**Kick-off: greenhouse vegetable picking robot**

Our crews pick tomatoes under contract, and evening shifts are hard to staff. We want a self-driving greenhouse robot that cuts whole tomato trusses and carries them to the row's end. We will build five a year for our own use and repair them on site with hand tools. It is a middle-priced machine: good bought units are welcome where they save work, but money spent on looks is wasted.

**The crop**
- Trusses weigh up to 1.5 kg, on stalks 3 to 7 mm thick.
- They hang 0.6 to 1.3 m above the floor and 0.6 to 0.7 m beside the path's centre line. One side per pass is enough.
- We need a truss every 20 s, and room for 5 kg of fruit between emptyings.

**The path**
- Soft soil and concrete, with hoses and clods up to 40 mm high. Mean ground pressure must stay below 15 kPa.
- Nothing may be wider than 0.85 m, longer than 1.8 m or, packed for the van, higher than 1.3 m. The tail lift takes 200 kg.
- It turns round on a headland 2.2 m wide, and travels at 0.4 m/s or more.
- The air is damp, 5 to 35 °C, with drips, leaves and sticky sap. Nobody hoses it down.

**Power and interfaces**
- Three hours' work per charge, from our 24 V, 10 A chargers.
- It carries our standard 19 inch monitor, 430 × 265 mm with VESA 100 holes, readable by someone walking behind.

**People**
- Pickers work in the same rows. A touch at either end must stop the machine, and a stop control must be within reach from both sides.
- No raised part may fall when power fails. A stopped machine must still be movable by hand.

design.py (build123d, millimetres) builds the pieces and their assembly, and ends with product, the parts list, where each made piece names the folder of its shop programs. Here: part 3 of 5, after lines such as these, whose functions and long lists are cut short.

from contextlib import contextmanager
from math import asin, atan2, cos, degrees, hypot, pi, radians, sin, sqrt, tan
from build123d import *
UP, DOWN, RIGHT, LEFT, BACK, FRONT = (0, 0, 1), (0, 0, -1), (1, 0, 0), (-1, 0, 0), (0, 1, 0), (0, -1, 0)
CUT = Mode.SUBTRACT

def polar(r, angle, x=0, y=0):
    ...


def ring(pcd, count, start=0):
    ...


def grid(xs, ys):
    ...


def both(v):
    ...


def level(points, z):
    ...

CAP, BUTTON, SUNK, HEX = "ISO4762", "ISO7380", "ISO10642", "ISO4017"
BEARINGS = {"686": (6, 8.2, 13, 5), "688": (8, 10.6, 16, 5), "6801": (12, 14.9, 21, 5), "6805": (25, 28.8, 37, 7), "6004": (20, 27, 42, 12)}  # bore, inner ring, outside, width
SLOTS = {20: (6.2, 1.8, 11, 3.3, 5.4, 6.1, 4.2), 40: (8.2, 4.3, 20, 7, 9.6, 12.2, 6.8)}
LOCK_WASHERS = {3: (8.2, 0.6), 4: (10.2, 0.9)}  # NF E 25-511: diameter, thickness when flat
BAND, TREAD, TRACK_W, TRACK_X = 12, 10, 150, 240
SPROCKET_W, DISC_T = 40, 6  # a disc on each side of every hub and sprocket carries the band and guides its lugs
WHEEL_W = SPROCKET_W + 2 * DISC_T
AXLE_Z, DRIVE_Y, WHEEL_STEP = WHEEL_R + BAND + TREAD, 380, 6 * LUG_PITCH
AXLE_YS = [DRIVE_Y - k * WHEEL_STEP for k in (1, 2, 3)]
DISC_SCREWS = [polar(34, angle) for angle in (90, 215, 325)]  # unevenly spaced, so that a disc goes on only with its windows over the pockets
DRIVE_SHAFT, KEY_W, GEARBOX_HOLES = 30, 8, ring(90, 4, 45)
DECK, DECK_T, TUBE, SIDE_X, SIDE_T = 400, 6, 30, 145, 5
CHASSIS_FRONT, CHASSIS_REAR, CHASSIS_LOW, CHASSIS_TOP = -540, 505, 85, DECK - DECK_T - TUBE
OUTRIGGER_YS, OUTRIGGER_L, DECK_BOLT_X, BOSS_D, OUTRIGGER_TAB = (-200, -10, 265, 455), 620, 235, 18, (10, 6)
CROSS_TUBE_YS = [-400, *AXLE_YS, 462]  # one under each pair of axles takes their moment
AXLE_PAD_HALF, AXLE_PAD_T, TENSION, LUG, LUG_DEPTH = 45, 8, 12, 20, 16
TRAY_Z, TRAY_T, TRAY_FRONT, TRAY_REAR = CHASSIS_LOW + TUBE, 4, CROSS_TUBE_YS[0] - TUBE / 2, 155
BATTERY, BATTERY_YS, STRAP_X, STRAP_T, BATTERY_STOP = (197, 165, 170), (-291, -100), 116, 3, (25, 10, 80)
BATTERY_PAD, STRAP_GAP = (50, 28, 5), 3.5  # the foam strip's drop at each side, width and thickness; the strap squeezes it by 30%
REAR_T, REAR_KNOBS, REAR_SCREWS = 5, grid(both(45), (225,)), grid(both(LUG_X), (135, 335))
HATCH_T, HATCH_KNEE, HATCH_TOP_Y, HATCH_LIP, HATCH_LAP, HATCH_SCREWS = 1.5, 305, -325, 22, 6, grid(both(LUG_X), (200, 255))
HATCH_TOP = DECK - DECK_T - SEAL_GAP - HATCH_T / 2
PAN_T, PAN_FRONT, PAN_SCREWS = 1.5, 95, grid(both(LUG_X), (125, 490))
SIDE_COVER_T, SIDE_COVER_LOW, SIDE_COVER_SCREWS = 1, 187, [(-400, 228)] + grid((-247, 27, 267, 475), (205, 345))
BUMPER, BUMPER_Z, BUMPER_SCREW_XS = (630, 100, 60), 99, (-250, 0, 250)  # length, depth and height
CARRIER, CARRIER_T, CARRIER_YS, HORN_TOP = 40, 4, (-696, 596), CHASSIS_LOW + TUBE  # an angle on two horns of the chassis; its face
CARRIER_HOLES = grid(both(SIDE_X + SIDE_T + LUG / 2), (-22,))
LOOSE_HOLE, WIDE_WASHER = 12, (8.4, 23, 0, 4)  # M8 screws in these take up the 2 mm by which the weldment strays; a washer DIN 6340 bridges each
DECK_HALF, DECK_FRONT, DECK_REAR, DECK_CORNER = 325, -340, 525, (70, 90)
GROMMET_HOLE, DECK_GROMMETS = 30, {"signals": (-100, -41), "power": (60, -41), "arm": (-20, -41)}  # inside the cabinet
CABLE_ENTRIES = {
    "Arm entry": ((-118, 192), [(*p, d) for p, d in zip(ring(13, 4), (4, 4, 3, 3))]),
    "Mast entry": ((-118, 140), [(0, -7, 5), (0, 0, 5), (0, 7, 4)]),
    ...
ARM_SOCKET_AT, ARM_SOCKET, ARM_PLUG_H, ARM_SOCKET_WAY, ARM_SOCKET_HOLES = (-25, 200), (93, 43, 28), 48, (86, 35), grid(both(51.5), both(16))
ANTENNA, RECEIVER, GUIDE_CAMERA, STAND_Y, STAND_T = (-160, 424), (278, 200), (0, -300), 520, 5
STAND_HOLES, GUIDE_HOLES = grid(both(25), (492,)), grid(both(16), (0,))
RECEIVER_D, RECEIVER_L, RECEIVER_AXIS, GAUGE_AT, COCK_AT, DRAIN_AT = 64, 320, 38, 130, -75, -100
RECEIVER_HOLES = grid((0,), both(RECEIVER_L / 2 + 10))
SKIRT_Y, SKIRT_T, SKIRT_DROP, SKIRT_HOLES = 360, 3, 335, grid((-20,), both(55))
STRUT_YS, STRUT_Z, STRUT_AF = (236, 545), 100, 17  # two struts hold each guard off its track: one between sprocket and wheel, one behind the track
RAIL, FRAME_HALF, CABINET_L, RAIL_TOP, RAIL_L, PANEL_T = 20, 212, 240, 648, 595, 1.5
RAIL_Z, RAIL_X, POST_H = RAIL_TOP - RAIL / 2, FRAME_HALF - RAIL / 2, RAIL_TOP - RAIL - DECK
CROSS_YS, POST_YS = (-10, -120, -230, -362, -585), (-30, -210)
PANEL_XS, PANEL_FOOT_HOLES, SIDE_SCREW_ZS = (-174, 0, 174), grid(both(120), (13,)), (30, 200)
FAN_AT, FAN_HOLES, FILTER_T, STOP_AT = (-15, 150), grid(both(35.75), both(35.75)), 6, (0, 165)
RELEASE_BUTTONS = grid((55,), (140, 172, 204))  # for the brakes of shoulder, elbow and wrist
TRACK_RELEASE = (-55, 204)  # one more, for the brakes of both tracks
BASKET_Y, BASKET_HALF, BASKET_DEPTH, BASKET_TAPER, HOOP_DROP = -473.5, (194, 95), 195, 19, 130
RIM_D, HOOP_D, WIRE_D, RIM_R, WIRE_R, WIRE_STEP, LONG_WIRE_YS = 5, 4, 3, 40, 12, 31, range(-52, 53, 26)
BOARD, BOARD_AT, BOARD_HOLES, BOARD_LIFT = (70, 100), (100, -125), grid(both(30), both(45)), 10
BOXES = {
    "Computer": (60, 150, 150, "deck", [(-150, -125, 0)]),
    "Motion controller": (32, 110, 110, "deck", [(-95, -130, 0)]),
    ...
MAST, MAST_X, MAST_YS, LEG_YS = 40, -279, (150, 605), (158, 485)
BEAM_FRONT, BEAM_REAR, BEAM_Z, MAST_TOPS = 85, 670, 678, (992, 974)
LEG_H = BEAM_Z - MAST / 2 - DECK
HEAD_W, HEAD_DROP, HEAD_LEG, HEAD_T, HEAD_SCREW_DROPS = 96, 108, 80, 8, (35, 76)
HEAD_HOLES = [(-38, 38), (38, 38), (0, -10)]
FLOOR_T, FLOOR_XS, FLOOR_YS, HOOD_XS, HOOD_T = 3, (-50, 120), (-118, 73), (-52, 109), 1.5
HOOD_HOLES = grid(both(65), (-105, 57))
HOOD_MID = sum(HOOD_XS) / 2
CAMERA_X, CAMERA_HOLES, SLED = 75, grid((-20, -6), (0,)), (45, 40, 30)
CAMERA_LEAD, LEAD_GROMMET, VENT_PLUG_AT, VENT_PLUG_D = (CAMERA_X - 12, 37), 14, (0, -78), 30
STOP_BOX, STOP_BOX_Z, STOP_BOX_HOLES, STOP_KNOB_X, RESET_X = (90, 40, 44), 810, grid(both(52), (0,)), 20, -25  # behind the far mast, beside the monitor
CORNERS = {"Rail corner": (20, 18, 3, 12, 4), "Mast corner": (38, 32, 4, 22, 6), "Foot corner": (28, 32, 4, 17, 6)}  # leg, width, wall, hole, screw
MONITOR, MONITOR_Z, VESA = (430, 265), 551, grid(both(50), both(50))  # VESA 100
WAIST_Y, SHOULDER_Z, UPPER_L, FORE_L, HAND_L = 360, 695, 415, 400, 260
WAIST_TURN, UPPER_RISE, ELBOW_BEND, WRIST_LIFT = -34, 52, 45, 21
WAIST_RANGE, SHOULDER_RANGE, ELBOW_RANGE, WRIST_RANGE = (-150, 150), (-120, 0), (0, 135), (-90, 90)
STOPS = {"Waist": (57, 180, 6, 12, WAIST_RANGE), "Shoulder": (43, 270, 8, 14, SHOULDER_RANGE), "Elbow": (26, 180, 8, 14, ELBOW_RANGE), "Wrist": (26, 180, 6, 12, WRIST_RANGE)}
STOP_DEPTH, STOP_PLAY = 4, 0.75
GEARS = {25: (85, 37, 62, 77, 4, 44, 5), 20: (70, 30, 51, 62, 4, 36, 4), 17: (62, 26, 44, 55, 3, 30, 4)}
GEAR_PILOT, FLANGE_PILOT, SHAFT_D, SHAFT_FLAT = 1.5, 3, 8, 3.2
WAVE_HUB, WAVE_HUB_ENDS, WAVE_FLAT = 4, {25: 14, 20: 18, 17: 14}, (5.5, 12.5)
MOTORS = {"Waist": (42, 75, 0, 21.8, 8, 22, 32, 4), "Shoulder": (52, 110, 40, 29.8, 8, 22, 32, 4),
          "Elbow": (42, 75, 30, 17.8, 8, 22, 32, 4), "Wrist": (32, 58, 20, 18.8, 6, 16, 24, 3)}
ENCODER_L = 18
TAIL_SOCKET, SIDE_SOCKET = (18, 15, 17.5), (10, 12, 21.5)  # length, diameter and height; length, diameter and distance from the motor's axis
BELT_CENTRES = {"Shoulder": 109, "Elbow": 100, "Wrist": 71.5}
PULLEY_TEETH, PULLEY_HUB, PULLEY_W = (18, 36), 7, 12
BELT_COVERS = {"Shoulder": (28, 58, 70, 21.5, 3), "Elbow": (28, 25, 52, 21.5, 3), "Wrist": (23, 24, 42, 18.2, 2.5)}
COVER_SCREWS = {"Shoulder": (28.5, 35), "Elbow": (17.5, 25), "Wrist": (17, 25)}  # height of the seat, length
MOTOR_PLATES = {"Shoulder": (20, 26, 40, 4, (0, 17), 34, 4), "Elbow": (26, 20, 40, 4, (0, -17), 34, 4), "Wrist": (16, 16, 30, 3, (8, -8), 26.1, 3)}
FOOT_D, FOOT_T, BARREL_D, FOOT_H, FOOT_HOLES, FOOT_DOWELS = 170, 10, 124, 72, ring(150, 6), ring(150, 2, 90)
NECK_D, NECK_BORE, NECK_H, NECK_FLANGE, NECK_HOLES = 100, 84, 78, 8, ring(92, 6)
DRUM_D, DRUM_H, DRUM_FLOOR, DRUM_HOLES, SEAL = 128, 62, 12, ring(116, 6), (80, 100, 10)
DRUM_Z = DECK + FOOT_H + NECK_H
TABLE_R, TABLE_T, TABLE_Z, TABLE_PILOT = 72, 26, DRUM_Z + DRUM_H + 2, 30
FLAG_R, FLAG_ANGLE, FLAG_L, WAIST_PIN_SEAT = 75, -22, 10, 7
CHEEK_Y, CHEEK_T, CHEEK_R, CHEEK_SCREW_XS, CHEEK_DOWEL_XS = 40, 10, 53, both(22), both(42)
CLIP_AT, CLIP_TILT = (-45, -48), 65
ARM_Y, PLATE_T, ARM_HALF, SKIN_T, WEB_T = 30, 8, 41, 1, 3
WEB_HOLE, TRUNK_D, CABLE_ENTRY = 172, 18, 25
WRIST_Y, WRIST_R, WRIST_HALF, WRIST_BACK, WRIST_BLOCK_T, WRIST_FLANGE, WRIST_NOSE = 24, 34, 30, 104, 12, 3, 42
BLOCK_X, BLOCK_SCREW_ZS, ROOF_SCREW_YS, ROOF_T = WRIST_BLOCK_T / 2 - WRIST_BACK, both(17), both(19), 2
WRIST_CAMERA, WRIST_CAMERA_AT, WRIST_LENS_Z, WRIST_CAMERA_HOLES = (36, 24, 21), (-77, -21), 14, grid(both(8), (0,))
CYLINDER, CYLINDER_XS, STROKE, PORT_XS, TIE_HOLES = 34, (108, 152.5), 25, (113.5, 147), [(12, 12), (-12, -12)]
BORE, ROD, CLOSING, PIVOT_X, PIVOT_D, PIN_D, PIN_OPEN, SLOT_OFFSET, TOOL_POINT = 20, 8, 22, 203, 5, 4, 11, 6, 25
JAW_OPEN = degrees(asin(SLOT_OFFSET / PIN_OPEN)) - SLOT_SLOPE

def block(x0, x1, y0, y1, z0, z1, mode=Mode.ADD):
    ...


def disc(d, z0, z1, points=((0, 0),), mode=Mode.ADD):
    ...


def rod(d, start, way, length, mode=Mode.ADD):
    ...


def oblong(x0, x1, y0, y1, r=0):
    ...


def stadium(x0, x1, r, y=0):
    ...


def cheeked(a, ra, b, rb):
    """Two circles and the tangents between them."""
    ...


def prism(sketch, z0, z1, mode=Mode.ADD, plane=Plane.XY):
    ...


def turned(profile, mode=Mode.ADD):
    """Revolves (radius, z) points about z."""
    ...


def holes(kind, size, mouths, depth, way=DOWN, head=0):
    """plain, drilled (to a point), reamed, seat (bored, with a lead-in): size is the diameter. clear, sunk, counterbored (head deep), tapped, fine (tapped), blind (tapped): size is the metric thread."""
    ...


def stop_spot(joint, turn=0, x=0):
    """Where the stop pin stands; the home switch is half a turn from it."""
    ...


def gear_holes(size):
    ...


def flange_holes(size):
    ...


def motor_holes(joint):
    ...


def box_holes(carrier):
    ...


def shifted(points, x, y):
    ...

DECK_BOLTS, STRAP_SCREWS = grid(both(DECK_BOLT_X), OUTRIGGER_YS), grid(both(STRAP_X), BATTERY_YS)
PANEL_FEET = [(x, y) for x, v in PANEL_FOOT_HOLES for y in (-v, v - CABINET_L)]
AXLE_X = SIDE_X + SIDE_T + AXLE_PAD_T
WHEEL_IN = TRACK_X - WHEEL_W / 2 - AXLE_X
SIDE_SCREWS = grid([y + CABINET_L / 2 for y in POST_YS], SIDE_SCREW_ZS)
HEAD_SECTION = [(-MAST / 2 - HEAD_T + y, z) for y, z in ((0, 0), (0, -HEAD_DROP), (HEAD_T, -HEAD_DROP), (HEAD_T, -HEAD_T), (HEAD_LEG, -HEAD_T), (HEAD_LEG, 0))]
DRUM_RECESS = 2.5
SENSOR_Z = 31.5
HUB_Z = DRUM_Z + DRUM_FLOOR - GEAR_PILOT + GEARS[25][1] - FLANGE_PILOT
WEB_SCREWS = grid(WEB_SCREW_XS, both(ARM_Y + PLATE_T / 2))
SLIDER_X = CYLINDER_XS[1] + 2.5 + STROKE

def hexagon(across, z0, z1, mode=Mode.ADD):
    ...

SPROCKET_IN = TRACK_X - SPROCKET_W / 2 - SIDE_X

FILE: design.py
def make_arm_socket():
    """A bulkhead housing with its gasket, insert and four latches."""
    (length, w, h), (way_l, way_w) = ARM_SOCKET, ARM_SOCKET_WAY
    with BuildPart() as socket:
        prism(oblong(*both(length / 2 + 10), *both(w / 2), 4), 0, 4)
        prism(oblong(*both(length / 2), *both(w / 2), 6), 4, h)
        prism(oblong(*both(way_l / 2 - 1), *both(way_w / 2 - 1), 3), -DECK_T - 4, 0)
        for x, s in grid(both(length / 2 - 14), both(1)):
            block(x - 6, x + 6, s * w / 2, s * (w / 2 + 2), 10, h + 12)
        holes("clear", 4, level(ARM_SOCKET_HOLES, 4), 4)
    return socket.part


def make_arm_plug():
    """A hood with a gland at its end; it stands on z = 0."""
    length, w, _ = ARM_SOCKET
    with BuildPart() as hood:
        prism(oblong(*both(length / 2), *both(w / 2), 6), 0, ARM_PLUG_H)
        fillet(hood.edges().group_by(Axis.Z)[-1], 4)
        rod(TRUNK_D + 11, (-length / 2, 0, ARM_PLUG_H / 2), LEFT, 22)
    return hood.part


def make_stud(m, length):
    with BuildPart() as stud:
        turned([(0, -length), (0.42 * m, -length), (m / 2, 0.08 * m - length), (m / 2, 0), (0, 0)])
        hexagon(m / 2, -m / 2, 0, CUT)
    return stud.part


def make_fan_filter():
    """A frame with a grille, and a mat behind it."""
    with BuildPart() as cassette:
        prism(oblong(*both(42), *both(42), 4), 0, FILTER_T)
        disc(76, 0, 1, mode=CUT)
        for k in range(-3, 4):
            half = round(sqrt(36 ** 2 - (9 * k) ** 2)) - 3
            prism(stadium(*both(half), 3, 9 * k), 0, FILTER_T, CUT)
        holes("clear", 4, level(FAN_HOLES, FILTER_T), FILTER_T)
    return cassette.part


def make_fan():
    with BuildPart() as fan:
        prism(oblong(*both(40), *both(40), 4), 0, 25)
        disc(76, 0, 25, mode=CUT)
        disc(32, 0, 23)
        with PolarLocations(26, 7):
            with Locations(Location((0, 0, 12), (40, 0, 0))):
                Box(26, 18, 1.2)
        holes("plain", 4, level(FAN_HOLES, 25), 25)
    return fan.part


def make_spacer():
    with BuildPart() as spacer:
        hexagon(5.5, 0, BOARD_LIFT)
        disc(3, -6, 0)
        holes("plain", 3, [(0, 0, BOARD_LIFT)], 7)
    return spacer.part


def make_receiver():
    r, half = RECEIVER_D / 2, RECEIVER_L / 2
    with BuildPart() as tank:
        rod(RECEIVER_D, (0, -half, RECEIVER_AXIS), BACK, RECEIVER_L)
        fillet(tank.edges().filter_by(GeomType.CIRCLE), 16)
        for s in both(1):
            block(*both(18), s * (half - 30), s * (half + 20), 0, 3)
            block(*both(18), s * (half - 30), s * (half - 26), 0, RECEIVER_AXIS - r + 8)
        disc(20, RECEIVER_AXIS + r - 4, RECEIVER_TOP, grid((0,), (GAUGE_AT, COCK_AT)))
        disc(20, DRAIN_Z, RECEIVER_AXIS - r + 4, [(0, DRAIN_AT)])
        rod(RECEIVER_D - 6, (0, 14 - half, RECEIVER_AXIS), BACK, RECEIVER_L - 28, CUT)
        disc(10, RECEIVER_AXIS, RECEIVER_TOP, grid((0,), (GAUGE_AT, COCK_AT)), CUT)
        disc(10, DRAIN_Z, RECEIVER_AXIS, [(0, DRAIN_AT)], CUT)
        holes("clear", 6, level(RECEIVER_HOLES, 3), 3)
    return tank.part


RECEIVER_TOP, DRAIN_Z = RECEIVER_AXIS + RECEIVER_D / 2 + 4, 1


def make_gauge():
    with BuildPart() as gauge:
        turned([(0, -7), (5, -7), (5, 0), (8, 0), (8, 5), (22, 5), (24, 7), (24, 27), (22, 27), (22, 25), (0, 25)])
    return gauge.part


def make_dial():
    with BuildPart() as dial:
        disc(44, 25, 26.5)
    return dial.part


def make_cock():
    with BuildPart() as cock:
        disc(10, -7, 0)
        hexagon(20, 0, 20)
        rod(17, (0, -26, 11), BACK, 52)
        disc(7, 20, 26)
        prism(oblong(*both(5), -32, 8, 3), 26, 28)
    return cock.part


def make_drain_cock():
    with BuildPart() as cock:
        disc(10, -7, 0)
        hexagon(14, 0, 16)
        disc(8, 16, 24)
        prism(oblong(*both(11), *both(2.5), 2), 24, 30)
        disc(4, -7, 12, mode=CUT)
    return cock.part


def make_vent_plug():
    r = VENT_PLUG_D / 2
    with BuildPart() as plug:
        turned([(0, -7), (r + 2, -7), (r + 3, -6), (r + 3, 0), (r - 0.1, 0), (r - 0.1, FLOOR_T + 0.1), (r + 0.4, FLOOR_T + 0.1), (r - 0.6, FLOOR_T + 3), (r - 1.2, FLOOR_T + 3), (r - 1.2, -5), (0, -5)])
        for turn in both(45):
            with Locations(Rot(0, 0, turn) * Pos(0, 0, 5)):
                Box(VENT_PLUG_D + 2, 3, 10, mode=CUT)  # slits part its skirt into four catches
        holes("plain", 3, level(ring(16, 6), -5), 2)
    return plug.part


def make_antenna():
    with BuildPart() as dome:
        disc(64, 0, 34)
        fillet(dome.edges().group_by(Axis.Z)[-1], 26)
        disc(10, -16, 0)
    return dome.part


def make_monitor():
    """The VESA face lies at z = 0, the screen looks along +z."""
    w, h = MONITOR[0] / 2, MONITOR[1] / 2
    with BuildPart() as monitor:
        with BuildSketch(Plane.XY.offset(26)):
            RectangleRounded(2 * w - 30, 2 * h - 30, 22)
        with BuildSketch():
            RectangleRounded(2 * w - 90, 2 * h - 80, 14)
        loft(ruled=True)
        prism(oblong(*both(w), *both(h), 4), 26, 48)
        block(*both(w - 12), *both(h - 14), 46, 48, CUT)
        block(70, 150, -85, -65, 0, 6, CUT)
        holes("plain", 4, level(VESA, 0), 10, UP)
    return monitor.part


def make_guide_camera():
    with BuildPart() as camera:
        rod(36, (-30, 0, 0), RIGHT, 60)
        rod(20, (0, 0, 0), FRONT, 34)
        for s in both(1):
            holes("plain", 4, [(s * 30, 0, 0)], 9, (-s, 0, 0))
    return camera.part


def make_camera():
    """Its front face lies at x = 0, its foot at z = 0."""
    with BuildPart() as camera:
        block(-48, 0, *both(20), 0, 40)
        chamfer(camera.edges().filter_by(Axis.X), 2)
        rod(25.4, (-6, 0, 20), RIGHT, 6, CUT)  # C-mount
        holes("plain", 4, level(CAMERA_HOLES, 0), 8, UP)
    return camera.part


def make_lens():
    with BuildPart() as lens:
        turned([(0, -4), (12.7, -4), (12.7, 0), (17, 0), (17, 14), (19, 14), (19, 24), (17, 24), (17, 30), (19, 30), (19, 40), (24, 42), (24, 50), (21, 50), (16, 45), (0, 47)])
    return lens.part


def make_wrist_camera():
    length, w, h = WRIST_CAMERA
    with BuildPart() as camera:
        block(*both(length / 2), *both(w / 2), 0, h)
        rod(12, (length / 2, 0, WRIST_LENS_Z), RIGHT, 3)
        holes("plain", 3, level(WRIST_CAMERA_HOLES, 0), 6, UP)
    return camera.part


def make_circular_spline(size):
    """The gear's housing, with the outer race of its crossed roller bearing; its mounting face lies at z = 0."""
    outside, length, flange, _, m, _, _ = GEARS[size]
    r, f = outside / 2, flange / 2 + 0.1
    with BuildPart() as housing:
        turned([(f, 0), (r - 0.4, 0), (r, 0.4), (r, length - FLANGE_PILOT - 1), (f, length - FLANGE_PILOT - 1), (f, length - 5), (f + 2.5, length - 7.5), (f, length - 10)])
        holes("plain", m, level(gear_holes(size), 0), 10, UP)
    return housing.part


def make_flexspline(size):
    """The flexible cup, with the output flange and inner race."""
    _, length, flange, _, _, _, m = GEARS[size]
    f = flange / 2
    with BuildPart() as cup:
        turned([(f - 1, 2), (f, 2), (f, length - 9.9), (f + 2.4, length - 7.5), (f, length - 5.1), (f, length - 0.3), (f - 0.3, length), (5.75, length), (5.75, length - 11), (f - 1, length - 11)])
        holes("plain", m, level(flange_holes(size), length), 10)
    return cup.part


def make_wave_generator(size):
    with BuildPart() as wave:
        disc(GEARS[size][2] - 2.2, 2, 9)
        disc(18, 2, WAVE_HUB_ENDS[size])
        disc(13, 2, WAVE_HUB, mode=CUT)
        disc(SHAFT_D, 2, WAVE_HUB_ENDS[size], mode=CUT)
        block(SHAFT_FLAT + 0.02, 6, *both(4), *WAVE_FLAT)
    return wave.part


def make_stator(joint):
    """The motor's flange lies at z = 0, and its shaft points to +z."""
    d, length, _, _, shaft, pilot, _, m = MOTORS[joint]
    with BuildPart() as stator:
        disc(d, -length, 0)
        disc(pilot, 0, 2)
        if joint == "Wrist":
            long, w, out = SIDE_SOCKET
            rod(w - 4, (0, 0, -length / 2), LEFT, out)
            rod(w, (-out, -long / 2, -length / 2), BACK, long)
        disc(shaft + 0.1, -length, 2, mode=CUT)
        disc(d / 2 + 1, 10 - length, -12, mode=CUT)
        holes("plain", m, level(motor_holes(joint), 0), 9)
    return stator.part


def make_rotor(joint):
    """With its magnets, brake disc and encoder disc."""
    d, length, brake, out, shaft, *_ = MOTORS[joint]
    with BuildPart() as rotor:
        disc(shaft, -length - brake - 11, out)
        disc(d / 2, 10.1 - length, -12.1)
        disc(d - 14, -length - brake - 11, -length - brake - 9)
        if brake:
            disc(d - 12, -length - 10, -length - 5)
        block(0.4 * shaft, shaft, *both(shaft), out + 0.2 - (PULLEY_W if joint in BELT_CENTRES else WAVE_HUB_ENDS[25] - WAVE_FLAT[0]), out, CUT)
        holes("plain", shaft / 2, [(0, 0, out)], 10)
    return rotor.part


def make_brake(joint):
    d, length, brake, _, shaft, *_ = MOTORS[joint]
    with BuildPart() as coil:
        disc(d - 2, -length - brake, -length)
        disc(shaft + 0.4, -length - brake, -length, mode=CUT)
        disc(d - 10, -length - 10.2, -length - 4.8, mode=CUT)
    return coil.part


def make_encoder(joint):
    d, length, brake, *_ = MOTORS[joint]
    top = -length - brake
    with BuildPart() as encoder:
        disc(d - 6, top - ENCODER_L, top)
        disc(d - 11, top - 13, top, mode=CUT)
        if joint != "Wrist":
            long, w, h = TAIL_SOCKET
            disc(w - 3, top - ENCODER_L - h + w / 2, top - ENCODER_L)
            rod(w, (-long / 2, 0, top - ENCODER_L - h + w / 2), RIGHT, long)
    return encoder.part


def tip_radius(teeth):
    return teeth * 3 / 2 / pi - 0.38


def make_pulley(teeth, bore, hub):
    """3GT, with a D-bore; its inner flange lies at z = 0."""
    r = tip_radius(teeth)
    with BuildPart() as pulley:
        with BuildSketch():
            Circle(r)
            with PolarLocations(r - 0.3, teeth):
                Circle(0.9, mode=CUT)
        extrude(amount=PULLEY_W)
        disc(2 * r + 4, 0, 1)
        disc(2 * r + 4, PULLEY_W - 1, PULLEY_W)
        if hub:
            disc(10.4, -hub, 0)
        disc(bore, -hub, PULLEY_W, mode=CUT)
        block(0.4 * bore + 0.02, bore / 2 + 0.5, *both(bore / 3), 0, PULLEY_W)
    return pulley.part


def make_belt(joint):
    small, large = map(tip_radius, PULLEY_TEETH)
    with BuildPart() as belt:
        prism(cheeked((0, 0), large + 1.3, (BELT_CENTRES[joint], 0), small + 1.3), 1.5, PULLEY_W - 1.5)
        prism(cheeked((0, 0), large, (BELT_CENTRES[joint], 0), small), 0, PULLEY_W, CUT)
    return belt.part


def make_lip_seal():
    a, b, h = SEAL[0] / 2, SEAL[1] / 2, SEAL[2]
    with BuildPart() as seal:
        turned([(b - 2, 0), (b, 0), (b, h), (a + 1.5, h), (a, 3), (a + 2, 1), (a + 3.5, h - 2), (b - 2, h - 2)])
    return seal.part


def make_home_switch():
    with BuildPart() as switch:
        disc(5, 0, 16)
        disc(3.5, 16, 19)
    return switch.part


def make_waist_switch():
    """Its back lies at z = 0; x points up."""
    with BuildPart() as switch:
        block(-6, 17, *both(6), 0, 6)
        block(7, 17, *both(6), 6, 17)
        holes("clear", 3, [(0, 0, 6)], 6)
    return switch.part


P_CLIPS = {"Cable clip": (TRUNK_D, 4, 18, 10.7), "Tube clip": (10, 3, 12, 6.7), "Lead clip": (12, 6, 16, 7.7)}  # bore, screw, the bore's place beside and above the screw's seat


def make_p_clip(name):
    """What it holds runs along x."""
    d, m, y, z = P_CLIPS[name]
    with BuildPart() as clip:
        block(*both(d / 2), -y, m + 1, 0, 1.5)
        rod(d + 3, (-d / 2, -y, z), RIGHT, d)
        rod(d + 0.2, (-d / 2, -y, z), RIGHT, d, CUT)
        holes("clear", m, [(0, 0, 1.5)], 1.5)
    return clip.part


PISTON_XS = (138, 145)


def make_cylinder():
    half, (x0, x1), rear, front = CYLINDER / 2, CYLINDER_XS, PISTON_XS[0] - STROKE, PISTON_XS[1]
    with BuildPart() as barrel:
        block(x0, x1, *both(half), *both(half))
        chamfer(barrel.edges().filter_by(Axis.X), 1.5)
        rod(13, (x1, 0, 0), RIGHT, 1.5)
        for s in both(1):
            block(x0 + 10, x1, s * half, s * (half - 4), *both(2.5), CUT)  # switch grooves
            rod(7, (x0 + 5.5, s * half, 0), (0, s, 0), 1.5)  # plugs of the side ports
            rod(3, (x0 + 5.5, s * (half + 1.5), 0), (0, -s, 0), 1.5, CUT)
        rod(BORE, (rear, 0, 0), RIGHT, front - rear, CUT)
        rod(14, (rear - 2, 0, 0), RIGHT, front - rear + 5.5, CUT)
        rod(ROD + 0.1, (front, 0, 0), RIGHT, 10, CUT)
        holes("plain", 5, level(grid(PORT_XS, (0,)), half), 4.2)
        holes("plain", 2, level(grid((rear - 0.5, front + 2), (0,)), half), half - 5)
        holes("plain", 4.2, [(x1, y, z) for y, z in grid(both(TIE_HOLES[0][0]), both(TIE_HOLES[0][1]))], x1 - x0, LEFT)
    return barrel.part


def make_piston_rod():
    with BuildPart() as piston:
        rod(BORE - 0.1, (PISTON_XS[0], 0, 0), RIGHT, PISTON_XS[1] - PISTON_XS[0])
        rod(ROD, (PISTON_XS[1], 0, 0), RIGHT, SLIDER_X - PISTON_XS[1])
        rod(4, (SLIDER_X, 0, 0), RIGHT, 5)
    return piston.part


THROTTLE = 0.4  # air enters the cylinder by a check valve in each fitting, and leaves by this orifice, which sets the jaws' speed


def make_air_fitting():
    with BuildPart() as fitting:
        disc(5, -3.5, 0)
        hexagon(8, 0, 5)
        disc(8, 5, 13)
        disc(THROTTLE, -3.5, -3, mode=CUT)
        disc(2, -3, 13, mode=CUT)
        disc(4, 4, 13, mode=CUT)
    return fitting.part


WRAP_BORE, WRAP_L, TIE_W, LEAD_TIE_BORE = 9.4, 36, 3.6, 11.2


def make_cable_tie(bore=WRAP_BORE):
    with BuildPart() as tie:
        disc(bore + 2, 0, TIE_W)
        block(bore / 2, bore / 2 + 4.5, *both(2.5), -0.7, TIE_W + 0.7)
        disc(bore, 0, TIE_W, mode=CUT)
    return tie.part


# ---- Frames of the links: x along the link, y to the far side
WORLD = Location()

TURRET = Pos(0, WAIST_Y, 0) * Rot(0, 0, WAIST_TURN)
SHOULDER = TURRET * Pos(0, 0, SHOULDER_Z)
UPPER = SHOULDER * Rot(0, -UPPER_RISE, 0)
ELBOW = UPPER * Pos(UPPER_L, 0, 0)
FORE = ELBOW * Rot(0, ELBOW_BEND, 0)
WRIST = FORE * Pos(FORE_L, 0, 0)
HAND = WRIST * Rot(0, -WRIST_LIFT, 0)
FAR_JAW = HAND * Pos(PIVOT_X, 0, 0) * Rot(0, 0, JAW_OPEN)
NEAR_JAW = HAND * Pos(PIVOT_X, 0, 0) * Rot(180, 0, 0) * Rot(0, 0, JAW_OPEN)
TOP = Pos(0, 0, DECK)
SIDES = {"right": 1, "left": -1}


def near(frame, y):
    return frame * Pos(0, -y, 0) * Rot(90, 0, 0)


def far(frame, y):
    return frame * Pos(0, y, 0) * Rot(-90, 0, 0)


def facing(origin, z, x=None):
    return Plane(origin=origin, x_dir=x, z_dir=z).location


def spot(frame, point=(0, 0, 0)):
    return list((frame * Pos(*point)).position)


def heading(frame, way):
    return list((frame * Pos(*way)).position - frame.position)


# ---- Where each copy goes, and in what order
PLACES, BODIES, JOINS, STEPS, JOINTS, ENDS, SPRINGS, COUPLES, DRIVES = {}, {"cart": []}, [], [[]], [], [], [], [], []
SCREW_NAMES = {CAP: "Cap screw", BUTTON: "Button screw", SUNK: "Sunk screw", HEX: "Hex bolt"}
SCREWS = {}


def copy_of(piece, body, place):
    PLACES.setdefault(piece, []).append(place)
    BODIES.setdefault(body, []).append(f"{piece}-{len(PLACES[piece])}")
    return BODIES[body][-1]


def put(names, frame=WORLD, way=UP, travel=40, **how):
    """travel: how far along way it starts, or its moves from its place outward."""
    if isinstance(travel, list):
        how = {"path": travel}
    STEPS[-1].append({"put": names, **(how or {"from": heading(frame, way), "travel": travel})})


def join(kind, copy, *others):
    JOINS.extend([copy, other, kind] for other in others)


def fit(piece, body, place, way=UP, travel=40, **joined):
    """One copy, which comes from way in its own frame."""
    copy = copy_of(piece, body, place)
    put([copy], place, way, travel)
    for kind, others in joined.items():
        join(kind, copy, *([others] if isinstance(others, str) else others))
    return copy


def fit_all(piece, body, frame, points, out=UP, travel=20, **joined):
    """A copy at each point, with its z along out."""
    names = [copy_of(piece, body, frame * facing(p, out)) for p in points]
    put(names, frame, out, travel)
    for kind, other in joined.items():
        join(kind, other, *names)
    return names


def screws(kind, m, length, body, frame, points, out=UP, path=None):
    name = f"{SCREW_NAMES[kind]} M{m}x{length}"
    SCREWS[name] = f"{kind} M{m}x{length}"
    return fit_all(name, body, frame, points, out, path or length + 2)


@contextmanager
def bench(name, frame=WORLD, way=UP, travel=60):
    """What is built aside, and then brought in as one."""
    STEPS.append([])
    yield
    steps = STEPS.pop()
    STEPS[-1].append({"group": name, "steps": steps})
    put(["@" + name], frame, way, travel)


def bearing(size, place, way, outer_body, housing, inner_body):
    """Presses a bearing into its housing, if it has one that holds it fast, and gives its inner ring."""
    rings = [copy_of(f"Bearing {size} outer", outer_body, place), copy_of(f"Bearing {size} inner", inner_body, place)]
    put(rings, place, way, BEARINGS[size][3] + 25)
    if housing:
        join("press", rings[0], housing)
    return rings[1]


def end_screw(body, place, m, length):
    fit_all(f"Lock washer M{m}", body, place, [(0, 0, 0)])
    screws(BUTTON, m, length, body, place, [(0, 0, LOCK_WASHERS[m][1])])


def clamp_wave_generator(spacer, length, place, body, shaft, outer_body):
    """place: the frame of the hub's free face."""
    fit(spacer, body, place, travel=length + 10)
    join("press", shaft, bearing("686", place * Pos(0, 0, length), UP, outer_body, None, body))
    end_screw(body, place * Pos(0, 0, length + BEARINGS["686"][3]), 3, 6)


def hinge(name, on, moves, frame, axis=UP, span=None, drawn=0):
    JOINTS.append({"name": name, "type": "hinge", "on": on, "moves": moves, "at": spot(frame), "axis": heading(frame, axis),
                   **({"range": [end - drawn for end in span]} if span else {})})


def slot_nut(size, m, point, out, along, travel):
    fit(f"Slot nut {size} M{m}", "cart", facing(point, out, along), RIGHT, travel)


def fit_boxes(carrier, frame):
    for name, (_, _, h, on, places) in BOXES.items():
        for x, y, turn in places if on == carrier else ():
            fit(name, "cart", frame * Pos(x, y, 0) * Rot(0, 0, turn), travel=30)
    screws(CAP, 4, 6, "cart", frame, level(box_holes(carrier), 2))


def panel_unit(piece, place, t):
    fit(piece, "cart", place, travel=50)
    fit("Panel nut", "cart", place * Pos(0, 0, -t) * Rot(180, 0, 0), travel=42)


def axle_frame(s, y):
    return facing((s * AXLE_X, y, AXLE_Z), (s, 0, 0), BACK)


REAR = facing((0, CHASSIS_REAR, 0), FRONT, RIGHT)
TRAY = Pos(0, 0, TRAY_Z + TRAY_T)
CARRIERS = [Pos(0, y, HORN_TOP) * Rot(0, 0, turn) for y, turn in zip(CARRIER_YS, (180, 0))]
LUG_Y = AXLE_YS[2] + AXLE_PAD_HALF - 1
STOP_STATION = facing((MAST_X, MAST_YS[1] + MAST / 2, STOP_BOX_Z), BACK, UP)
CLIP = near(SHOULDER, CHEEK_Y + CHEEK_T) * Pos(*CLIP_AT) * Rot(0, 0, CLIP_TILT)
WRAP, TIE = HAND * facing((62, 8, 87), (15, 0, 8), BACK), facing((-186, 412, 545), (1, 0.2, 4), (0, -20, 1))  # on the air tubes
SHOULDER_TIE = facing((-98, 422, 672), (4, -1, 4), (1, 4, 0))  # on one of them, behind the shoulder
LEAD_CLIP, BEAM_TIE, LEG_TIE = facing((MAST_X + MAST / 2, MAST_YS[0], BEAM_Z), RIGHT, UP), facing((-250, 360, 714), FRONT, UP), facing((-245, 170, 520), DOWN, RIGHT)  # on the masts' leads
WEB_CLIP_AT, ROOF_CLIP_AT = WEB_SCREWS[3], (BLOCK_X, ROOF_SCREW_YS[1])
WEB_CLIP, ROOF_CLIP = UPPER * Pos(*WEB_CLIP_AT, ARM_HALF + WEB_T), WRIST * Pos(*ROOF_CLIP_AT, WRIST_HALF + ROOF_T) * Rot(0, 0, 180)


def lay_chassis():
    """MIG fillet welds throughout."""
    def across(x, y, z):
        return facing((x, y, z), RIGHT, BACK)

    left = fit("Chassis side", "cart", across(-SIDE_X - SIDE_T, 0, 0))
    tubes = [fit("Cross tube", "cart", across(-SIDE_X, y, CHASSIS_LOW + TUBE / 2), weld=left) for y in CROSS_TUBE_YS]
    right = fit("Chassis side", "cart", across(SIDE_X, 0, 0), weld=tubes)
    tray = fit("Tray", "cart", Pos(0, 0, TRAY_Z), travel=280, weld=tubes[:3])
    for k in range(3):
        fit("Battery stop", "cart", TRAY * across(0, BATTERY_YS[0] + (k - 0.5) * (BATTERY_YS[1] - BATTERY_YS[0]), 0), BACK, weld=tray)
    riggers = [fit("Outrigger", "cart", across(-OUTRIGGER_L / 2, y, CHASSIS_TOP + TUBE / 2), BACK, weld=[left, right]) for y in OUTRIGGER_YS]
    for k, y in enumerate(OUTRIGGER_YS):
        fit_all("Deck boss", "cart", WORLD, level(grid(both(DECK_BOLT_X), (y,)), CHASSIS_TOP), travel=TUBE + 5, weld=riggers[k])
    fit("Arm pad", "cart", Pos(0, WAIST_Y, DECK - DECK_T), weld=riggers[2:])
    for s, side in ((1, right), (-1, left)):
        pads = [fit("Axle pad", "cart", facing((s * (SIDE_X + SIDE_T), y, AXLE_Z), (s, 0, 0), (0, s, 0)), weld=side) for y in AXLE_YS]
        fit("Tapped lug", "cart", facing((s * (AXLE_X + LUG / 2), LUG_Y - LUG_DEPTH, AXLE_Z), BACK, (s, 0, 0)), RIGHT, weld=pads[2])
    lugs = [((x, CHASSIS_REAR - REAR_T - LUG_DEPTH, z), BACK) for x, z in REAR_SCREWS] + [((x, TRAY_FRONT + LUG_DEPTH, z), FRONT) for x, z in HATCH_SCREWS]
    for point, way in lugs + [(p, DOWN) for p in level(PAN_SCREWS, CHASSIS_LOW + LUG_DEPTH)]:
        fit("Tapped lug", "cart", facing(point, way, RIGHT), weld=right if point[0] > 0 else left)
    for point in [spot(frame, p) for frame in CARRIERS for p in level(CARRIER_HOLES, -LUG_DEPTH)]:
        fit("Tapped lug", "cart", Pos(*point), weld=right if point[0] > 0 else left)
    for s, y in grid(both(1), STRUT_YS):
        place = facing((s * (SIDE_X + SIDE_T), y, STRUT_Z), (s, 0, 0))
        fit("Stud M8x16", "cart", place * Pos(0, 0, 16 - SIDE_T), travel=10)
        fit("Guard strut", "cart", place, travel=15)
    for s in both(1):
        place = across(s * (SIDE_X + SIDE_T + SIDE_COVER_T / 2) - SIDE_COVER_T / 2, 0, 0)
        fit("Side cover", "cart", place, (0, 0, s), OUTRIGGER_L / 2 - SIDE_X + 5)
        screws(BUTTON, 4, 6, "cart", place, level(SIDE_COVER_SCREWS, SIDE_COVER_T * (s > 0)), (0, 0, s))


def fit_discs(body, place):
    """place: the frame of the inner disc's seat. Gives the outer disc."""
    for seat in (place * Rot(0, 180, 0), place * Pos(0, 0, SPROCKET_W)):
        wheel = fit("Track wheel", body, seat)
        screws(SUNK, 6, 20, body, seat, level(DISC_SCREWS, DISC_T))
    return wheel


def lay_running_gear(side, s):
    body, flange = f"{side} sprocket", axle_frame(s, DRIVE_Y) * Pos(0, 0, SIDE_X - AXLE_X)
    motor = [copy_of("Gearmotor case", "cart", flange), copy_of("Gearmotor shaft", body, flange)]
    put(motor, path=[[-s * (SPROCKET_IN + SPROCKET_W + 3), 0, 0], [0, 0, -130]])
    screws(CAP, 8, 20, "cart", flange, level(GEARBOX_HOLES, SIDE_T))
    fit("Key", body, flange, RIGHT, 10)
    with bench(body, flange):
        sprocket = fit("Sprocket", body, flange * Pos(0, 0, SPROCKET_IN))
        fit_discs(body, flange * Pos(0, 0, SPROCKET_IN))
    fit("Sprocket washer", body, flange * Pos(0, 0, SPROCKET_IN + SPROCKET_W))
    screws(CAP, 8, 20, body, flange, [(0, 0, SPROCKET_IN + SPROCKET_W + 4)])
    hinge(f"{side} track", "cart", body, flange, (0, 0, s))
    DRIVES.append({"joint": f"{side} track", "by": motor, "rated": 86, "peak": 160, "speed": 225, "brake": True})
    wheels = []
    for k, y in enumerate(AXLE_YS, 1):
        frame, body = axle_frame(s, y), f"{side} wheel {k}"
        hub = frame * Pos(0, 0, WHEEL_IN)
        fit("Stub axle", "cart", frame)
        fit_all("Washer M16", "cart", frame, [(0, 0, SIDE_X - AXLE_X)], DOWN, [(-s * 28, 0, 0), (0, 50, 0), (0, 0, 300)])
        fit_all("Lock nut M16", "cart", frame, [(0, 0, SIDE_X - AXLE_X - 3)], DOWN, 25)
        with bench(body, frame, UP, WHEEL_W + 5):
            housing = fit("Wheel hub", body, hub)
            bearing("6004", hub, DOWN, body, housing, "cart")
            fit("Axle sleeve", "cart", hub * Pos(0, 0, 12), travel=WHEEL_W)
            bearing("6004", hub * Pos(0, 0, WHEEL_W - 12), UP, body, housing, "cart")
            wheel = fit_discs(body, hub * Pos(0, 0, DISC_T))
        fit("End washer", "cart", hub * Pos(0, 0, WHEEL_W))
        screws(CAP, 8, 20, "cart", hub, [(0, 0, WHEEL_W + 4)])
        hinge(body, "cart", body, hub, (0, 0, s))
        wheels.append((body, wheel))
    x, bolt = s * (AXLE_X + LUG / 2), 45
    fit_all("Thin nut M8", "cart", WORLD, [(x, LUG_Y, AXLE_Z)], BACK)
    screws(HEX, 8, bolt, "cart", WORLD, [(x, AXLE_YS[2] + 16 + bolt, AXLE_Z)], BACK)
    track = copy_of("Track", "cart", facing((s * TRACK_X, DRIVE_Y, AXLE_Z), (s, 0, 0), BACK))
    put([track], in_place="wound")
    COUPLES.extend({"follows": body, "drive": f"{side} track", "between": [wheel, sprocket], "belt": track} for body, wheel in wheels)
    return [f"{side} track", sprocket]


def lay_power():
    """The straps are undone from below, and the batteries slide out through the hatch; the rear plate comes off with the travel drives on it."""
    for y in BATTERY_YS[::-1]:
        with bench(f"battery at {y}", travel=[(0, 0, BATTERY_STOP[1] + 2), (0, CHASSIS_FRONT - BATTERY[1] - y, 0)]):
            battery = fit("Battery", "cart", TRAY * Pos(0, y, 0))
            fit("Battery pad", "cart", TRAY * Pos(0, y, BATTERY[2]), travel=BATTERY_PAD[0] + 5, glue=battery)
            fit("Battery strap", "cart", TRAY * Pos(0, y, 0), travel=BATTERY[2] + 10)
    screws(BUTTON, 5, 8, "cart", TRAY, level(STRAP_SCREWS, -TRAY_T), DOWN)
    fit_boxes("tray", TRAY)
    with bench("rear plate", way=BACK, travel=100):
        fit("Rear plate", "cart", REAR)
        fit_boxes("rear", REAR * Pos(0, 0, REAR_T))
        for piece, (x, z) in zip(("Main switch", "Charge socket"), REAR_KNOBS):
            panel_unit(piece, facing((x, CHASSIS_REAR, z), BACK), REAR_T)
    screws(BUTTON, 8, 16, "cart", REAR, level(REAR_SCREWS, 0), DOWN)
    with bench("hatch", travel=[(0, -40, 0), (0, 0, 320)]):
        hatch = fit("Battery hatch", "cart", Rot(0, 0, 90))
        fit("Hatch seal", "cart", Pos(0, HATCH_TOP_Y + HATCH_LIP / 2 + 1, HATCH_TOP + HATCH_T / 2), glue=hatch)
    screws(BUTTON, 8, 16, "cart", WORLD, [(x, TRAY_FRONT - HATCH_T, z) for x, z in HATCH_SCREWS], FRONT)
    fit("Belly pan", "cart", Pos(0, 0, CHASSIS_LOW - PAN_T), DOWN)
    screws(BUTTON, 8, 16, "cart", WORLD, level(PAN_SCREWS, CHASSIS_LOW - PAN_T), DOWN)


def loose_screws(frame, points, out=UP):
    fit_all("Wide washer M8", "cart", frame, points, out)
    screws(BUTTON, 8, 20, "cart", frame, [tuple(Vector(p) + Vector(out) * WIDE_WASHER[3]) for p in points], out)


def lay_bumpers():
    for end, frame in zip(("front", "rear"), CARRIERS):
        with bench(f"{end} bumper", frame, BACK):
            fit("Bumper carrier", "cart", frame)
            fit("Bumper", "cart", frame * Pos(0, 0, BUMPER_Z - HORN_TOP), BACK)
            screws(BUTTON, 6, 12, "cart", frame, [(x, -CARRIER_T, BUMPER_Z - HORN_TOP) for x in BUMPER_SCREW_XS], FRONT)
        loose_screws(frame, level(CARRIER_HOLES, CARRIER_T))


def fit_corner(name, origin, x, z, screw_lengths, from_above=False):
    _, _, wall, hole, m = CORNERS[name]
    place = facing(origin, z, x)
    fit(name, "cart", place, (1, 0, 1), 20)
    for length, point, out, way in zip(screw_lengths, ((hole, 0, wall), (wall, 0, hole)), (UP, RIGHT), (z, x)):
        screws(BUTTON, m, length, "cart", place, [point], out, from_above and [[25 * v for v in way], (0, 0, 40)])


def lay_deck():
    with bench("deck", travel=SKIRT_DROP + 20):
        deck = fit("Deck", "cart", TOP)
        fit_all("Deck grommet", "cart", TOP, level(DECK_GROMMETS.values(), 0), press=deck)
        for name, (at, _) in CABLE_ENTRIES.items():
            fit(name, "cart", TOP * Pos(*at), travel=20, press=deck)
        fit_all("Dowel 6x12", "cart", TOP, level(shifted(FOOT_DOWELS, 0, WAIST_Y), -DECK_T), press=deck)
        fit("Antenna", "cart", TOP * Pos(*ANTENNA))
        fit_all("Thin nut M10", "cart", TOP, [(*ANTENNA, -DECK_T)], DOWN)
        for x, y in grid(both(RAIL_X), POST_YS):
            fit("Post", "cart", TOP * Pos(x, y, 0))
            screws(SUNK, 5, 16, "cart", TOP, [(x, y, -DECK_T)], DOWN)
            for z in SIDE_SCREW_ZS:
                slot_nut(RAIL, 4, (x / RAIL_X * FRAME_HALF, y, DECK + z), (x, 0, 0), UP, POST_H - z + 8)
        for y in LEG_YS:
            fit("Leg", "cart", TOP * Pos(MAST_X, y, 0))
            screws(CAP, 8, 25, "cart", TOP, [(MAST_X, y, -DECK_T)], DOWN)
            slot_nut(MAST, 6, (MAST_X - MAST / 2, y, DECK + CORNERS["Foot corner"][3]), LEFT, UP, LEG_H)
            fit_corner("Foot corner", (MAST_X - MAST / 2, y, DECK), LEFT, UP, (10, 12))
        for s in both(1):
            place = TOP * Pos(s * DECK_HALF, SKIRT_Y, -DECK_T) * Rot(0, 0, 90 - 90 * s)
            fit("Sprocket guard", "cart", place, DOWN)
            screws(BUTTON, 5, 8, "cart", place, level(SKIRT_HOLES, -SKIRT_T), DOWN)
    screws(SUNK, 6, 20, "cart", TOP, level(DECK_BOLTS, 0))
    for s in both(1):
        loose_screws(WORLD, [(s * DECK_HALF, y, STRUT_Z) for y in STRUT_YS], (s, 0, 0))


def lay_cabinet():
    fit_boxes("deck", TOP)
    board = TOP * Pos(*BOARD_AT)
    fit_all("Spacer", "cart", board, level(BOARD_HOLES, 0))
    fit("Interface board", "cart", board * Pos(0, 0, BOARD_LIFT))
    screws(CAP, 3, 6, "cart", board, level(BOARD_HOLES, BOARD_LIFT + 1.6))
    ends = [TOP * Pos(0, -CABINET_L, 0) * Rot(0, 0, 90), TOP * Rot(0, 0, -90)]
    for place in ends:
        fit("End panel", "cart", place)
    screws(BUTTON, 4, 6, "cart", TOP, level(PANEL_FEET, PANEL_T))
    hole, inner = CORNERS["Rail corner"][3], FRAME_HALF - RAIL
    corners = [(CROSS_YS[3] - RAIL / 2, -1), (CROSS_YS[4] + RAIL / 2, 1)]
    nuts = [[((x, 0, RAIL_Z), BACK) for x in PANEL_XS], [((0, CROSS_YS[1], RAIL_TOP), UP)], [((x, -CABINET_L, RAIL_Z), FRONT) for x in PANEL_XS],
            *[[((x, y, RAIL_Z), (0, way, 0)) for x in both(inner - hole)] for y, way in corners]]
    centre = (0, corners[0][0], RAIL_Z)
    nuts[3].insert(1, (centre, FRONT))
    with bench("top frame", travel=40):
        for name, s in (("Left rail", -1), ("Right rail", 1)):
            with bench(name.lower(), way=(s, 0, 0)):
                place = facing((s * RAIL_X, 0, RAIL_Z), FRONT, RIGHT)
                rail = fit(name, "cart", place)
                for y, way in corners:
                    slot_nut(RAIL, 4, (s * inner, y + way * hole, RAIL_Z), (-s, 0, 0), FRONT, RAIL_L + y + way * hole + 8)
                fit("Rail cap", "cart", place * Pos(0, 0, RAIL_L), press=rail)
            for y, its_nuts in zip(CROSS_YS, nuts) if s < 0 else ():
                fit("Cross rail", "cart", facing((-inner, y, RAIL_Z), RIGHT, BACK))
                for point, out in its_nuts:
                    slot_nut(RAIL, 4, point, out, RIGHT, inner - point[0] + 8)
            screws(BUTTON, 5, 25, "cart", WORLD, [(s * (FRAME_HALF - SLOTS[RAIL][5]), y, RAIL_Z) for y in CROSS_YS], (s, 0, 0))
        for s in both(1):
            for y, way in corners:
                fit_corner("Rail corner", (s * inner, y, RAIL_Z), (-s, 0, 0), (0, way, 0), (8, 8), True)
        fit_all("Lock washer M4", "cart", WORLD, [centre], FRONT)
        screws(BUTTON, 4, 6, "cart", Pos(0, -LOCK_WASHERS[4][1], 0), [centre], FRONT)
    screws(BUTTON, 5, 25, "cart", WORLD, level(grid(both(RAIL_X), POST_YS), RAIL_TOP - SLOTS[RAIL][5]))
    for place in ends:
        screws(BUTTON, 4, 6, "cart", place, [(-PANEL_T, y, RAIL_Z - DECK) for y in PANEL_XS], LEFT)
    for name, s in (("Fan panel", -1), ("Vent panel", 1)):
        place = facing((s * FRAME_HALF, -CABINET_L / 2, DECK), (s, 0, 0), (0, s, 0))
        with bench(name.lower(), place, travel=50):
            fit(name, "cart", place)
            if s < 0:
                fit("Fan", "cart", place * Pos(*FAN_AT, -25), DOWN)
                fit("Fan filter", "cart", place * Pos(*FAN_AT, PANEL_T))
                screws(CAP, 4, 16, "cart", place, level(shifted(FAN_HOLES, *FAN_AT), PANEL_T + FILTER_T))
            else:
                panel_unit("Stop button", place * Pos(*STOP_AT, PANEL_T), PANEL_T)
                for at in (*RELEASE_BUTTONS, TRACK_RELEASE):
                    panel_unit("Release button", place * Pos(*at, PANEL_T), PANEL_T)
        screws(BUTTON, 4, 6, "cart", place, level(SIDE_SCREWS, PANEL_T))
    fit("Lid", "cart", Pos(0, CROSS_YS[1], RAIL_TOP))
    screws(BUTTON, 4, 6, "cart", WORLD, [(0, CROSS_YS[1], RAIL_TOP + PANEL_T)])


def lay_deck_fittings():
    socket = TOP * Pos(*ARM_SOCKET_AT)
    put([copy_of("Arm connector", "cart", socket), copy_of("Arm plug", "cart", socket * Pos(0, 0, ARM_SOCKET[2]))])
    screws(CAP, 4, 10, "cart", socket, level(ARM_SOCKET_HOLES, 4))
    tank = TOP * Pos(*RECEIVER)
    fit("Air receiver", "cart", tank)
    screws(CAP, 6, 10, "cart", tank, level(RECEIVER_HOLES, 3))
    put([copy_of(piece, "cart", tank * Pos(0, GAUGE_AT, RECEIVER_TOP)) for piece in ("Gauge", "Gauge dial")])
    fit("Air cock", "cart", tank * Pos(0, COCK_AT, RECEIVER_TOP))
    fit_all("Drain cock", "cart", tank, [(0, DRAIN_AT, DRAIN_Z)], DOWN)
    fit("Monitor stand", "cart", TOP * Pos(0, STAND_Y, 0) * Rot(0, 0, 90))
    screws(CAP, 6, 12, "cart", TOP, level(STAND_HOLES, STAND_T))
    screen = facing((0, STAND_Y + STAND_T, MONITOR_Z), BACK, LEFT)
    fit("Monitor", "cart", screen)
    screws(CAP, 4, 12, "cart", screen, level(VESA, -STAND_T), DOWN)
    fork = TOP * Pos(*GUIDE_CAMERA)
    fit("Camera fork", "cart", fork)
    screws(BUTTON, 4, 8, "cart", fork, level(GUIDE_HOLES, 2))
    fit("Guide camera", "cart", fork * Pos(0, 0, 36) * Rot(30, 0, 0))
    for s in both(1):
        screws(CAP, 4, 8, "cart", fork, [(s * 32, 0, 36)], (s, 0, 0))


def lay_masts():
    hole, top, half = CORNERS["Mast corner"][3], BEAM_Z + MAST / 2, MAST / 2
    place = facing((MAST_X, BEAM_REAR, BEAM_Z), FRONT, RIGHT)
    with bench("beam"):
        beam = fit("Beam", "cart", place)
        for y in [y + s * (half + hole) for y in MAST_YS for s in both(1)]:
            slot_nut(MAST, 6, (MAST_X, y, top), UP, BACK, BEAM_REAR - y + 14)
        slot_nut(MAST, 6, spot(LEAD_CLIP), RIGHT, FRONT, MAST_YS[0] - BEAM_FRONT + 14)
        fit("Beam cap", "cart", place * Pos(0, 0, BEAM_REAR - BEAM_FRONT), press=beam)
        fit("Beam cap", "cart", place * Rot(180, 0, 0), press=beam)
    screws(CAP, 8, 45, "cart", WORLD, level(grid((MAST_X,), LEG_YS), top - SLOTS[MAST][5]))
    fit("Lead clip", "cart", LEAD_CLIP)
    screws(BUTTON, 6, 10, "cart", LEAD_CLIP, [(0, 0, 1.5)])
    for y, height, name in zip(MAST_YS, MAST_TOPS, ("near", "far")):
        head = Pos(MAST_X, y, height + HEAD_T)
        with bench(f"{name} mast"):
            fit(f"{name.title()} mast", "cart", Pos(MAST_X, y, top))
            for way in both(1):
                slot_nut(MAST, 6, (MAST_X, y + way * half, top + hole), (0, way, 0), DOWN, hole + 14)
            for u, _ in STOP_BOX_HOLES if name == "far" else ():
                slot_nut(MAST, 6, (MAST_X, y + half, STOP_BOX_Z + u), BACK, UP, height - STOP_BOX_Z - u + 14)
            for drop in HEAD_SCREW_DROPS[::-1]:
                slot_nut(MAST, 8, (MAST_X, y - half, height + HEAD_T - drop), FRONT, UP, drop + 8)
        for way in both(1):
            fit_corner("Mast corner", (MAST_X, y + way * half, top), (0, way, 0), UP, (12, 12))
        fit("Head bracket", "cart", head, FRONT)
        screws(SUNK, 8, 18, "cart", head, [(0, HEAD_SECTION[0][0], -drop) for drop in HEAD_SCREW_DROPS], FRONT)
        floor = fit("Camera floor", "cart", head)
        screws(BUTTON, 5, 10, "cart", head, level(HEAD_HOLES, FLOOR_T))
        fit("Camera grommet", "cart", head * Pos(*CAMERA_LEAD, FLOOR_T), press=floor)
        fit("Vent plug", "cart", head * Pos(*VENT_PLUG_AT, 0), DOWN, snap=floor)
        fit("Camera sled", "cart", head * facing((CAMERA_X - SLED[0], 0, FLOOR_T + SLED[2] / 2), RIGHT, BACK), BACK)
        camera = head * Pos(CAMERA_X, 0, FLOOR_T + SLED[2])
        fit("Camera", "cart", camera)
        screws(CAP, 4, 40, "cart", head, level(shifted(CAMERA_HOLES, CAMERA_X, 0), 0), DOWN)
        fit("Lens", "cart", camera * facing((0, 0, 20), RIGHT))
        place = head * Pos(HOOD_MID, 0, FLOOR_T) * Rot(0, 0, 90)  # both point forward, so that the far one stays behind the bumper's face
        with bench(f"{name} hood", travel=90):
            hood = fit("Hood", "cart", place)
            fit("Hood back", "cart", head * facing((HOOD_XS[0] + 2, 0, FLOOR_T), RIGHT, BACK), DOWN, weld=hood)  # TIG tacks
            fit_all("Clinch nut M3", "cart", place, [(v, u, HOOD_T) for u, v in HOOD_HOLES], travel=5, press=hood)
        screws(CAP, 3, 8, "cart", place, [(v, u, -FLOOR_T) for u, v in HOOD_HOLES], DOWN)
    buttons = [copy_of(piece, "cart", STOP_STATION * Pos(x, 0, STOP_BOX[2])) for piece, x in (("Stop knob", STOP_KNOB_X), ("Reset button", RESET_X))]
    put([copy_of("Stop box", "cart", STOP_STATION), *buttons], STOP_STATION)
    screws(BUTTON, 6, 12, "cart", STOP_STATION, level(STOP_BOX_HOLES, 4))


def lay_basket():
    """Its wires are resistance welded to rim and hoop."""
    place = Pos(0, BASKET_Y, RAIL_TOP + RIM_D / 2)
    with bench("basket", travel=BASKET_DEPTH + 15):
        rim = fit("Basket rim", "cart", place, rests=["Left rail-1", "Right rail-1"])
        long = [fit("Long wire", "cart", place * Pos(0, y, 0), travel=BASKET_DEPTH + 10, weld=rim) for y in LONG_WIRE_YS]
        short = [fit("Short wire", "cart", place * Pos(k * WIRE_STEP, 0, 0) * Rot(0, 0, 90), travel=BASKET_DEPTH + 10, weld=rim) for k in range(-4, 5)]
        fit("Basket hoop", "cart", place * Pos(0, 0, -HOOP_DROP), DOWN, 80, weld=long + short)


def fit_gear(size, housing, output, wave, bodies, way):
    """A strain wave unit: its three parts' frames, and the bodies that carry them."""
    parts = [copy_of(f"{part} {size}", body, place) for part, body, place in zip(("Circular spline", "Flexspline", "Wave generator"), bodies, (housing, output, wave))]
    put(parts, housing, way, 110 if way == DOWN else 55)
    return parts


def fit_motor(joint, body, place, rotor_body, travel):
    parts = [copy_of(f"{joint} stator", body, place), copy_of(f"{joint} rotor", rotor_body, place), copy_of(f"{joint} encoder", body, place)]
    parts += [copy_of(f"{joint} brake", body, place)] if MOTORS[joint][2] else []
    put(parts, place, DOWN, travel)
    hinge(rotor_body, body, rotor_body, place)
    return parts[:2]


def fit_pulley(piece, body, place, m):
    pulley = fit(piece, body, place, travel=20)
    end_screw(body, place * Pos(0, 0, PULLEY_W), m, 8)
    return pulley


def fit_belt_cover(joint, body, face):
    (_, _, x, y, m), (seat, length) = BELT_COVERS[joint], COVER_SCREWS[joint]
    fit(f"{joint} belt cover", body, face)
    screws(CAP, m, length, body, face, level(grid((x,), both(y)), seat))


def lay_belt_drive(joint, body, face, shaft, gear, ratio, rating):
    """face: the frame of the motor plate's seat on the joint's axis, with x toward the motor; shaft: the input shaft's frame."""
    name, c = joint.lower(), BELT_CENTRES[joint]
    _, _, _, out, bore, _, _, m = MOTORS[joint]
    _, _, _, t, along, across, slot_m = MOTOR_PLATES[joint]
    place, belt_z = face * Pos(c, 0, 0), out + 0.2 - PULLEY_W
    with bench(f"{name} motor", place, travel=sum(MOTORS[joint][1:3]) + ENCODER_L + TAIL_SOCKET[2] + 5):
        fit("Wrist motor plate" if joint == "Wrist" else "Motor plate", body, place * Rot(0, 0, 180 * (joint == "Shoulder")))
        motor = fit_motor(joint, body, place, f"{name} rotor", out + 5)
        screws(SUNK, m, 10 if m == 4 else 8, body, place, level(motor_holes(joint), t))
    screws(BUTTON, slot_m, 12 if slot_m == 4 else 8, body, place, level(grid(along, both(across)), t))
    small = fit_pulley(f"Motor pulley {bore}", f"{name} rotor", place * Pos(0, 0, belt_z), bore // 2)
    large = fit_pulley("Gear pulley", f"{name} input", shaft * Pos(0, 0, PULLEY_HUB), 4)
    belt = copy_of(f"{joint} belt", body, face * Pos(0, 0, belt_z))
    put([belt], in_place="wound")  # an endless belt: it goes on with the small pulley, and the motor plate's slots tension it
    hinge(f"{name} input", body, f"{name} input", shaft)
    COUPLES.append({"follows": f"{name} input", "drive": name, "ratio": ratio, "between": [gear[2], gear[1]], "unit": True})
    COUPLES.append({"follows": f"{name} rotor", "drive": f"{name} input", "between": [small, large], "belt": belt})
    DRIVES.append({"joint": name, "by": motor, **rating})


def fit_stop(joint, body, plate, place, proud):
    _, _, d, length, _ = STOPS[joint]
    fit(f"Dowel {d}x{length}", body, place * Pos(*stop_spot(joint), -proud), DOWN, length + 3, press=plate)


def fit_stop_and_switch(joint, body, plate, place, t):
    fit_stop(joint, body, plate, place, STOP_DEPTH)
    fit_all("Home switch", body, place, [(*stop_spot(joint, 180), 0)])
    fit_all("Thin nut M5", body, place, [(*stop_spot(joint, 180), t)])


def fit_tube_clip(body, place):
    fit("Tube clip", body, place)
    screws(BUTTON, 3, 8, body, place, [(0, 0, 1.5)])


def lay_waist():
    base, drum_at = TOP * Pos(0, WAIST_Y, 0), Pos(0, WAIST_Y, DRUM_Z)
    floor = DRUM_FLOOR - GEAR_PILOT
    with bench("pedestal"):
        drum = fit("Waist drum", "cart", drum_at)
        motor = fit_motor("Waist", "cart", drum_at * Pos(0, 0, DRUM_RECESS), "waist rotor", 30)
        screws(SUNK, 4, 16, "cart", drum_at, level(motor_holes("Waist"), floor))
        seat = drum_at * Pos(0, 0, floor)
        gear = fit_gear(25, seat, TURRET * Pos(0, 0, DRUM_Z + floor), seat, ("cart", "turret", "waist rotor"), UP)
        screws(SUNK, 4, 16, "cart", drum_at, level(gear_holes(25), DRUM_RECESS), DOWN)
        end_screw("waist rotor", seat * Pos(0, 0, WAVE_HUB_ENDS[25]), 4, 8)
        fit("Lip seal", "cart", drum_at * Pos(0, 0, DRUM_H - SEAL[2]), press=drum)
        fit("Pedestal head", "cart", base * Pos(0, 0, FOOT_H), DOWN, 100)
        screws(CAP, 5, 16, "cart", drum_at, level(DRUM_HOLES, -NECK_FLANGE), DOWN)
        fit("Pedestal foot", "cart", base, DOWN)
        screws(CAP, 4, 16, "cart", base, level(NECK_HOLES, FOOT_H - 8), DOWN)
    screws(CAP, 8, 25, "cart", base, level(FOOT_HOLES, FOOT_T))
    place = drum_at * facing((*polar(DRUM_D / 2, FLAG_ANGLE), SENSOR_Z), (*polar(1, FLAG_ANGLE), 0), UP)
    fit("Waist switch", "cart", place)
    screws(CAP, 3, 10, "cart", place, [(0, 0, 6)])
    fit("Waist hub", "turret", TURRET * Pos(0, 0, HUB_Z))
    place = TURRET * Pos(0, 0, TABLE_Z)
    with bench("turntable"):
        table = fit("Turntable", "turret", place)
        fit_stop("Waist", "turret", table, place, STOPS["Waist"][3] - WAIST_PIN_SEAT)
        fit_all("Home flag", "turret", place, [(*polar(FLAG_R, FLAG_ANGLE), 0)], DOWN)
        screws(CAP, 4, 18, "turret", place, [(*polar(FLAG_R, FLAG_ANGLE), -FLAG_L)], DOWN)
        for s in both(1):
            fit_all("Dowel 5x12", "turret", place, [(x, s * (CHEEK_Y - 7), TABLE_T / 2) for x in CHEEK_DOWEL_XS], (0, s, 0), press=table)
    screws(CAP, 5, 45, "turret", place, level(flange_holes(25), TABLE_T - 6))
    # The arm turns past masts, monitor and cabinet only when it is raised, and the controller keeps it clear of them; each range is its joint's whole travel
    hinge("waist", "cart", "turret", drum_at, UP, WAIST_RANGE, WAIST_TURN)
    COUPLES.append({"follows": "waist rotor", "drive": "waist", "ratio": -120, "between": [gear[2], gear[1]], "unit": True})
    DRIVES.append({"joint": "waist", "by": motor, "rated": 24, "peak": 70, "speed": 60})
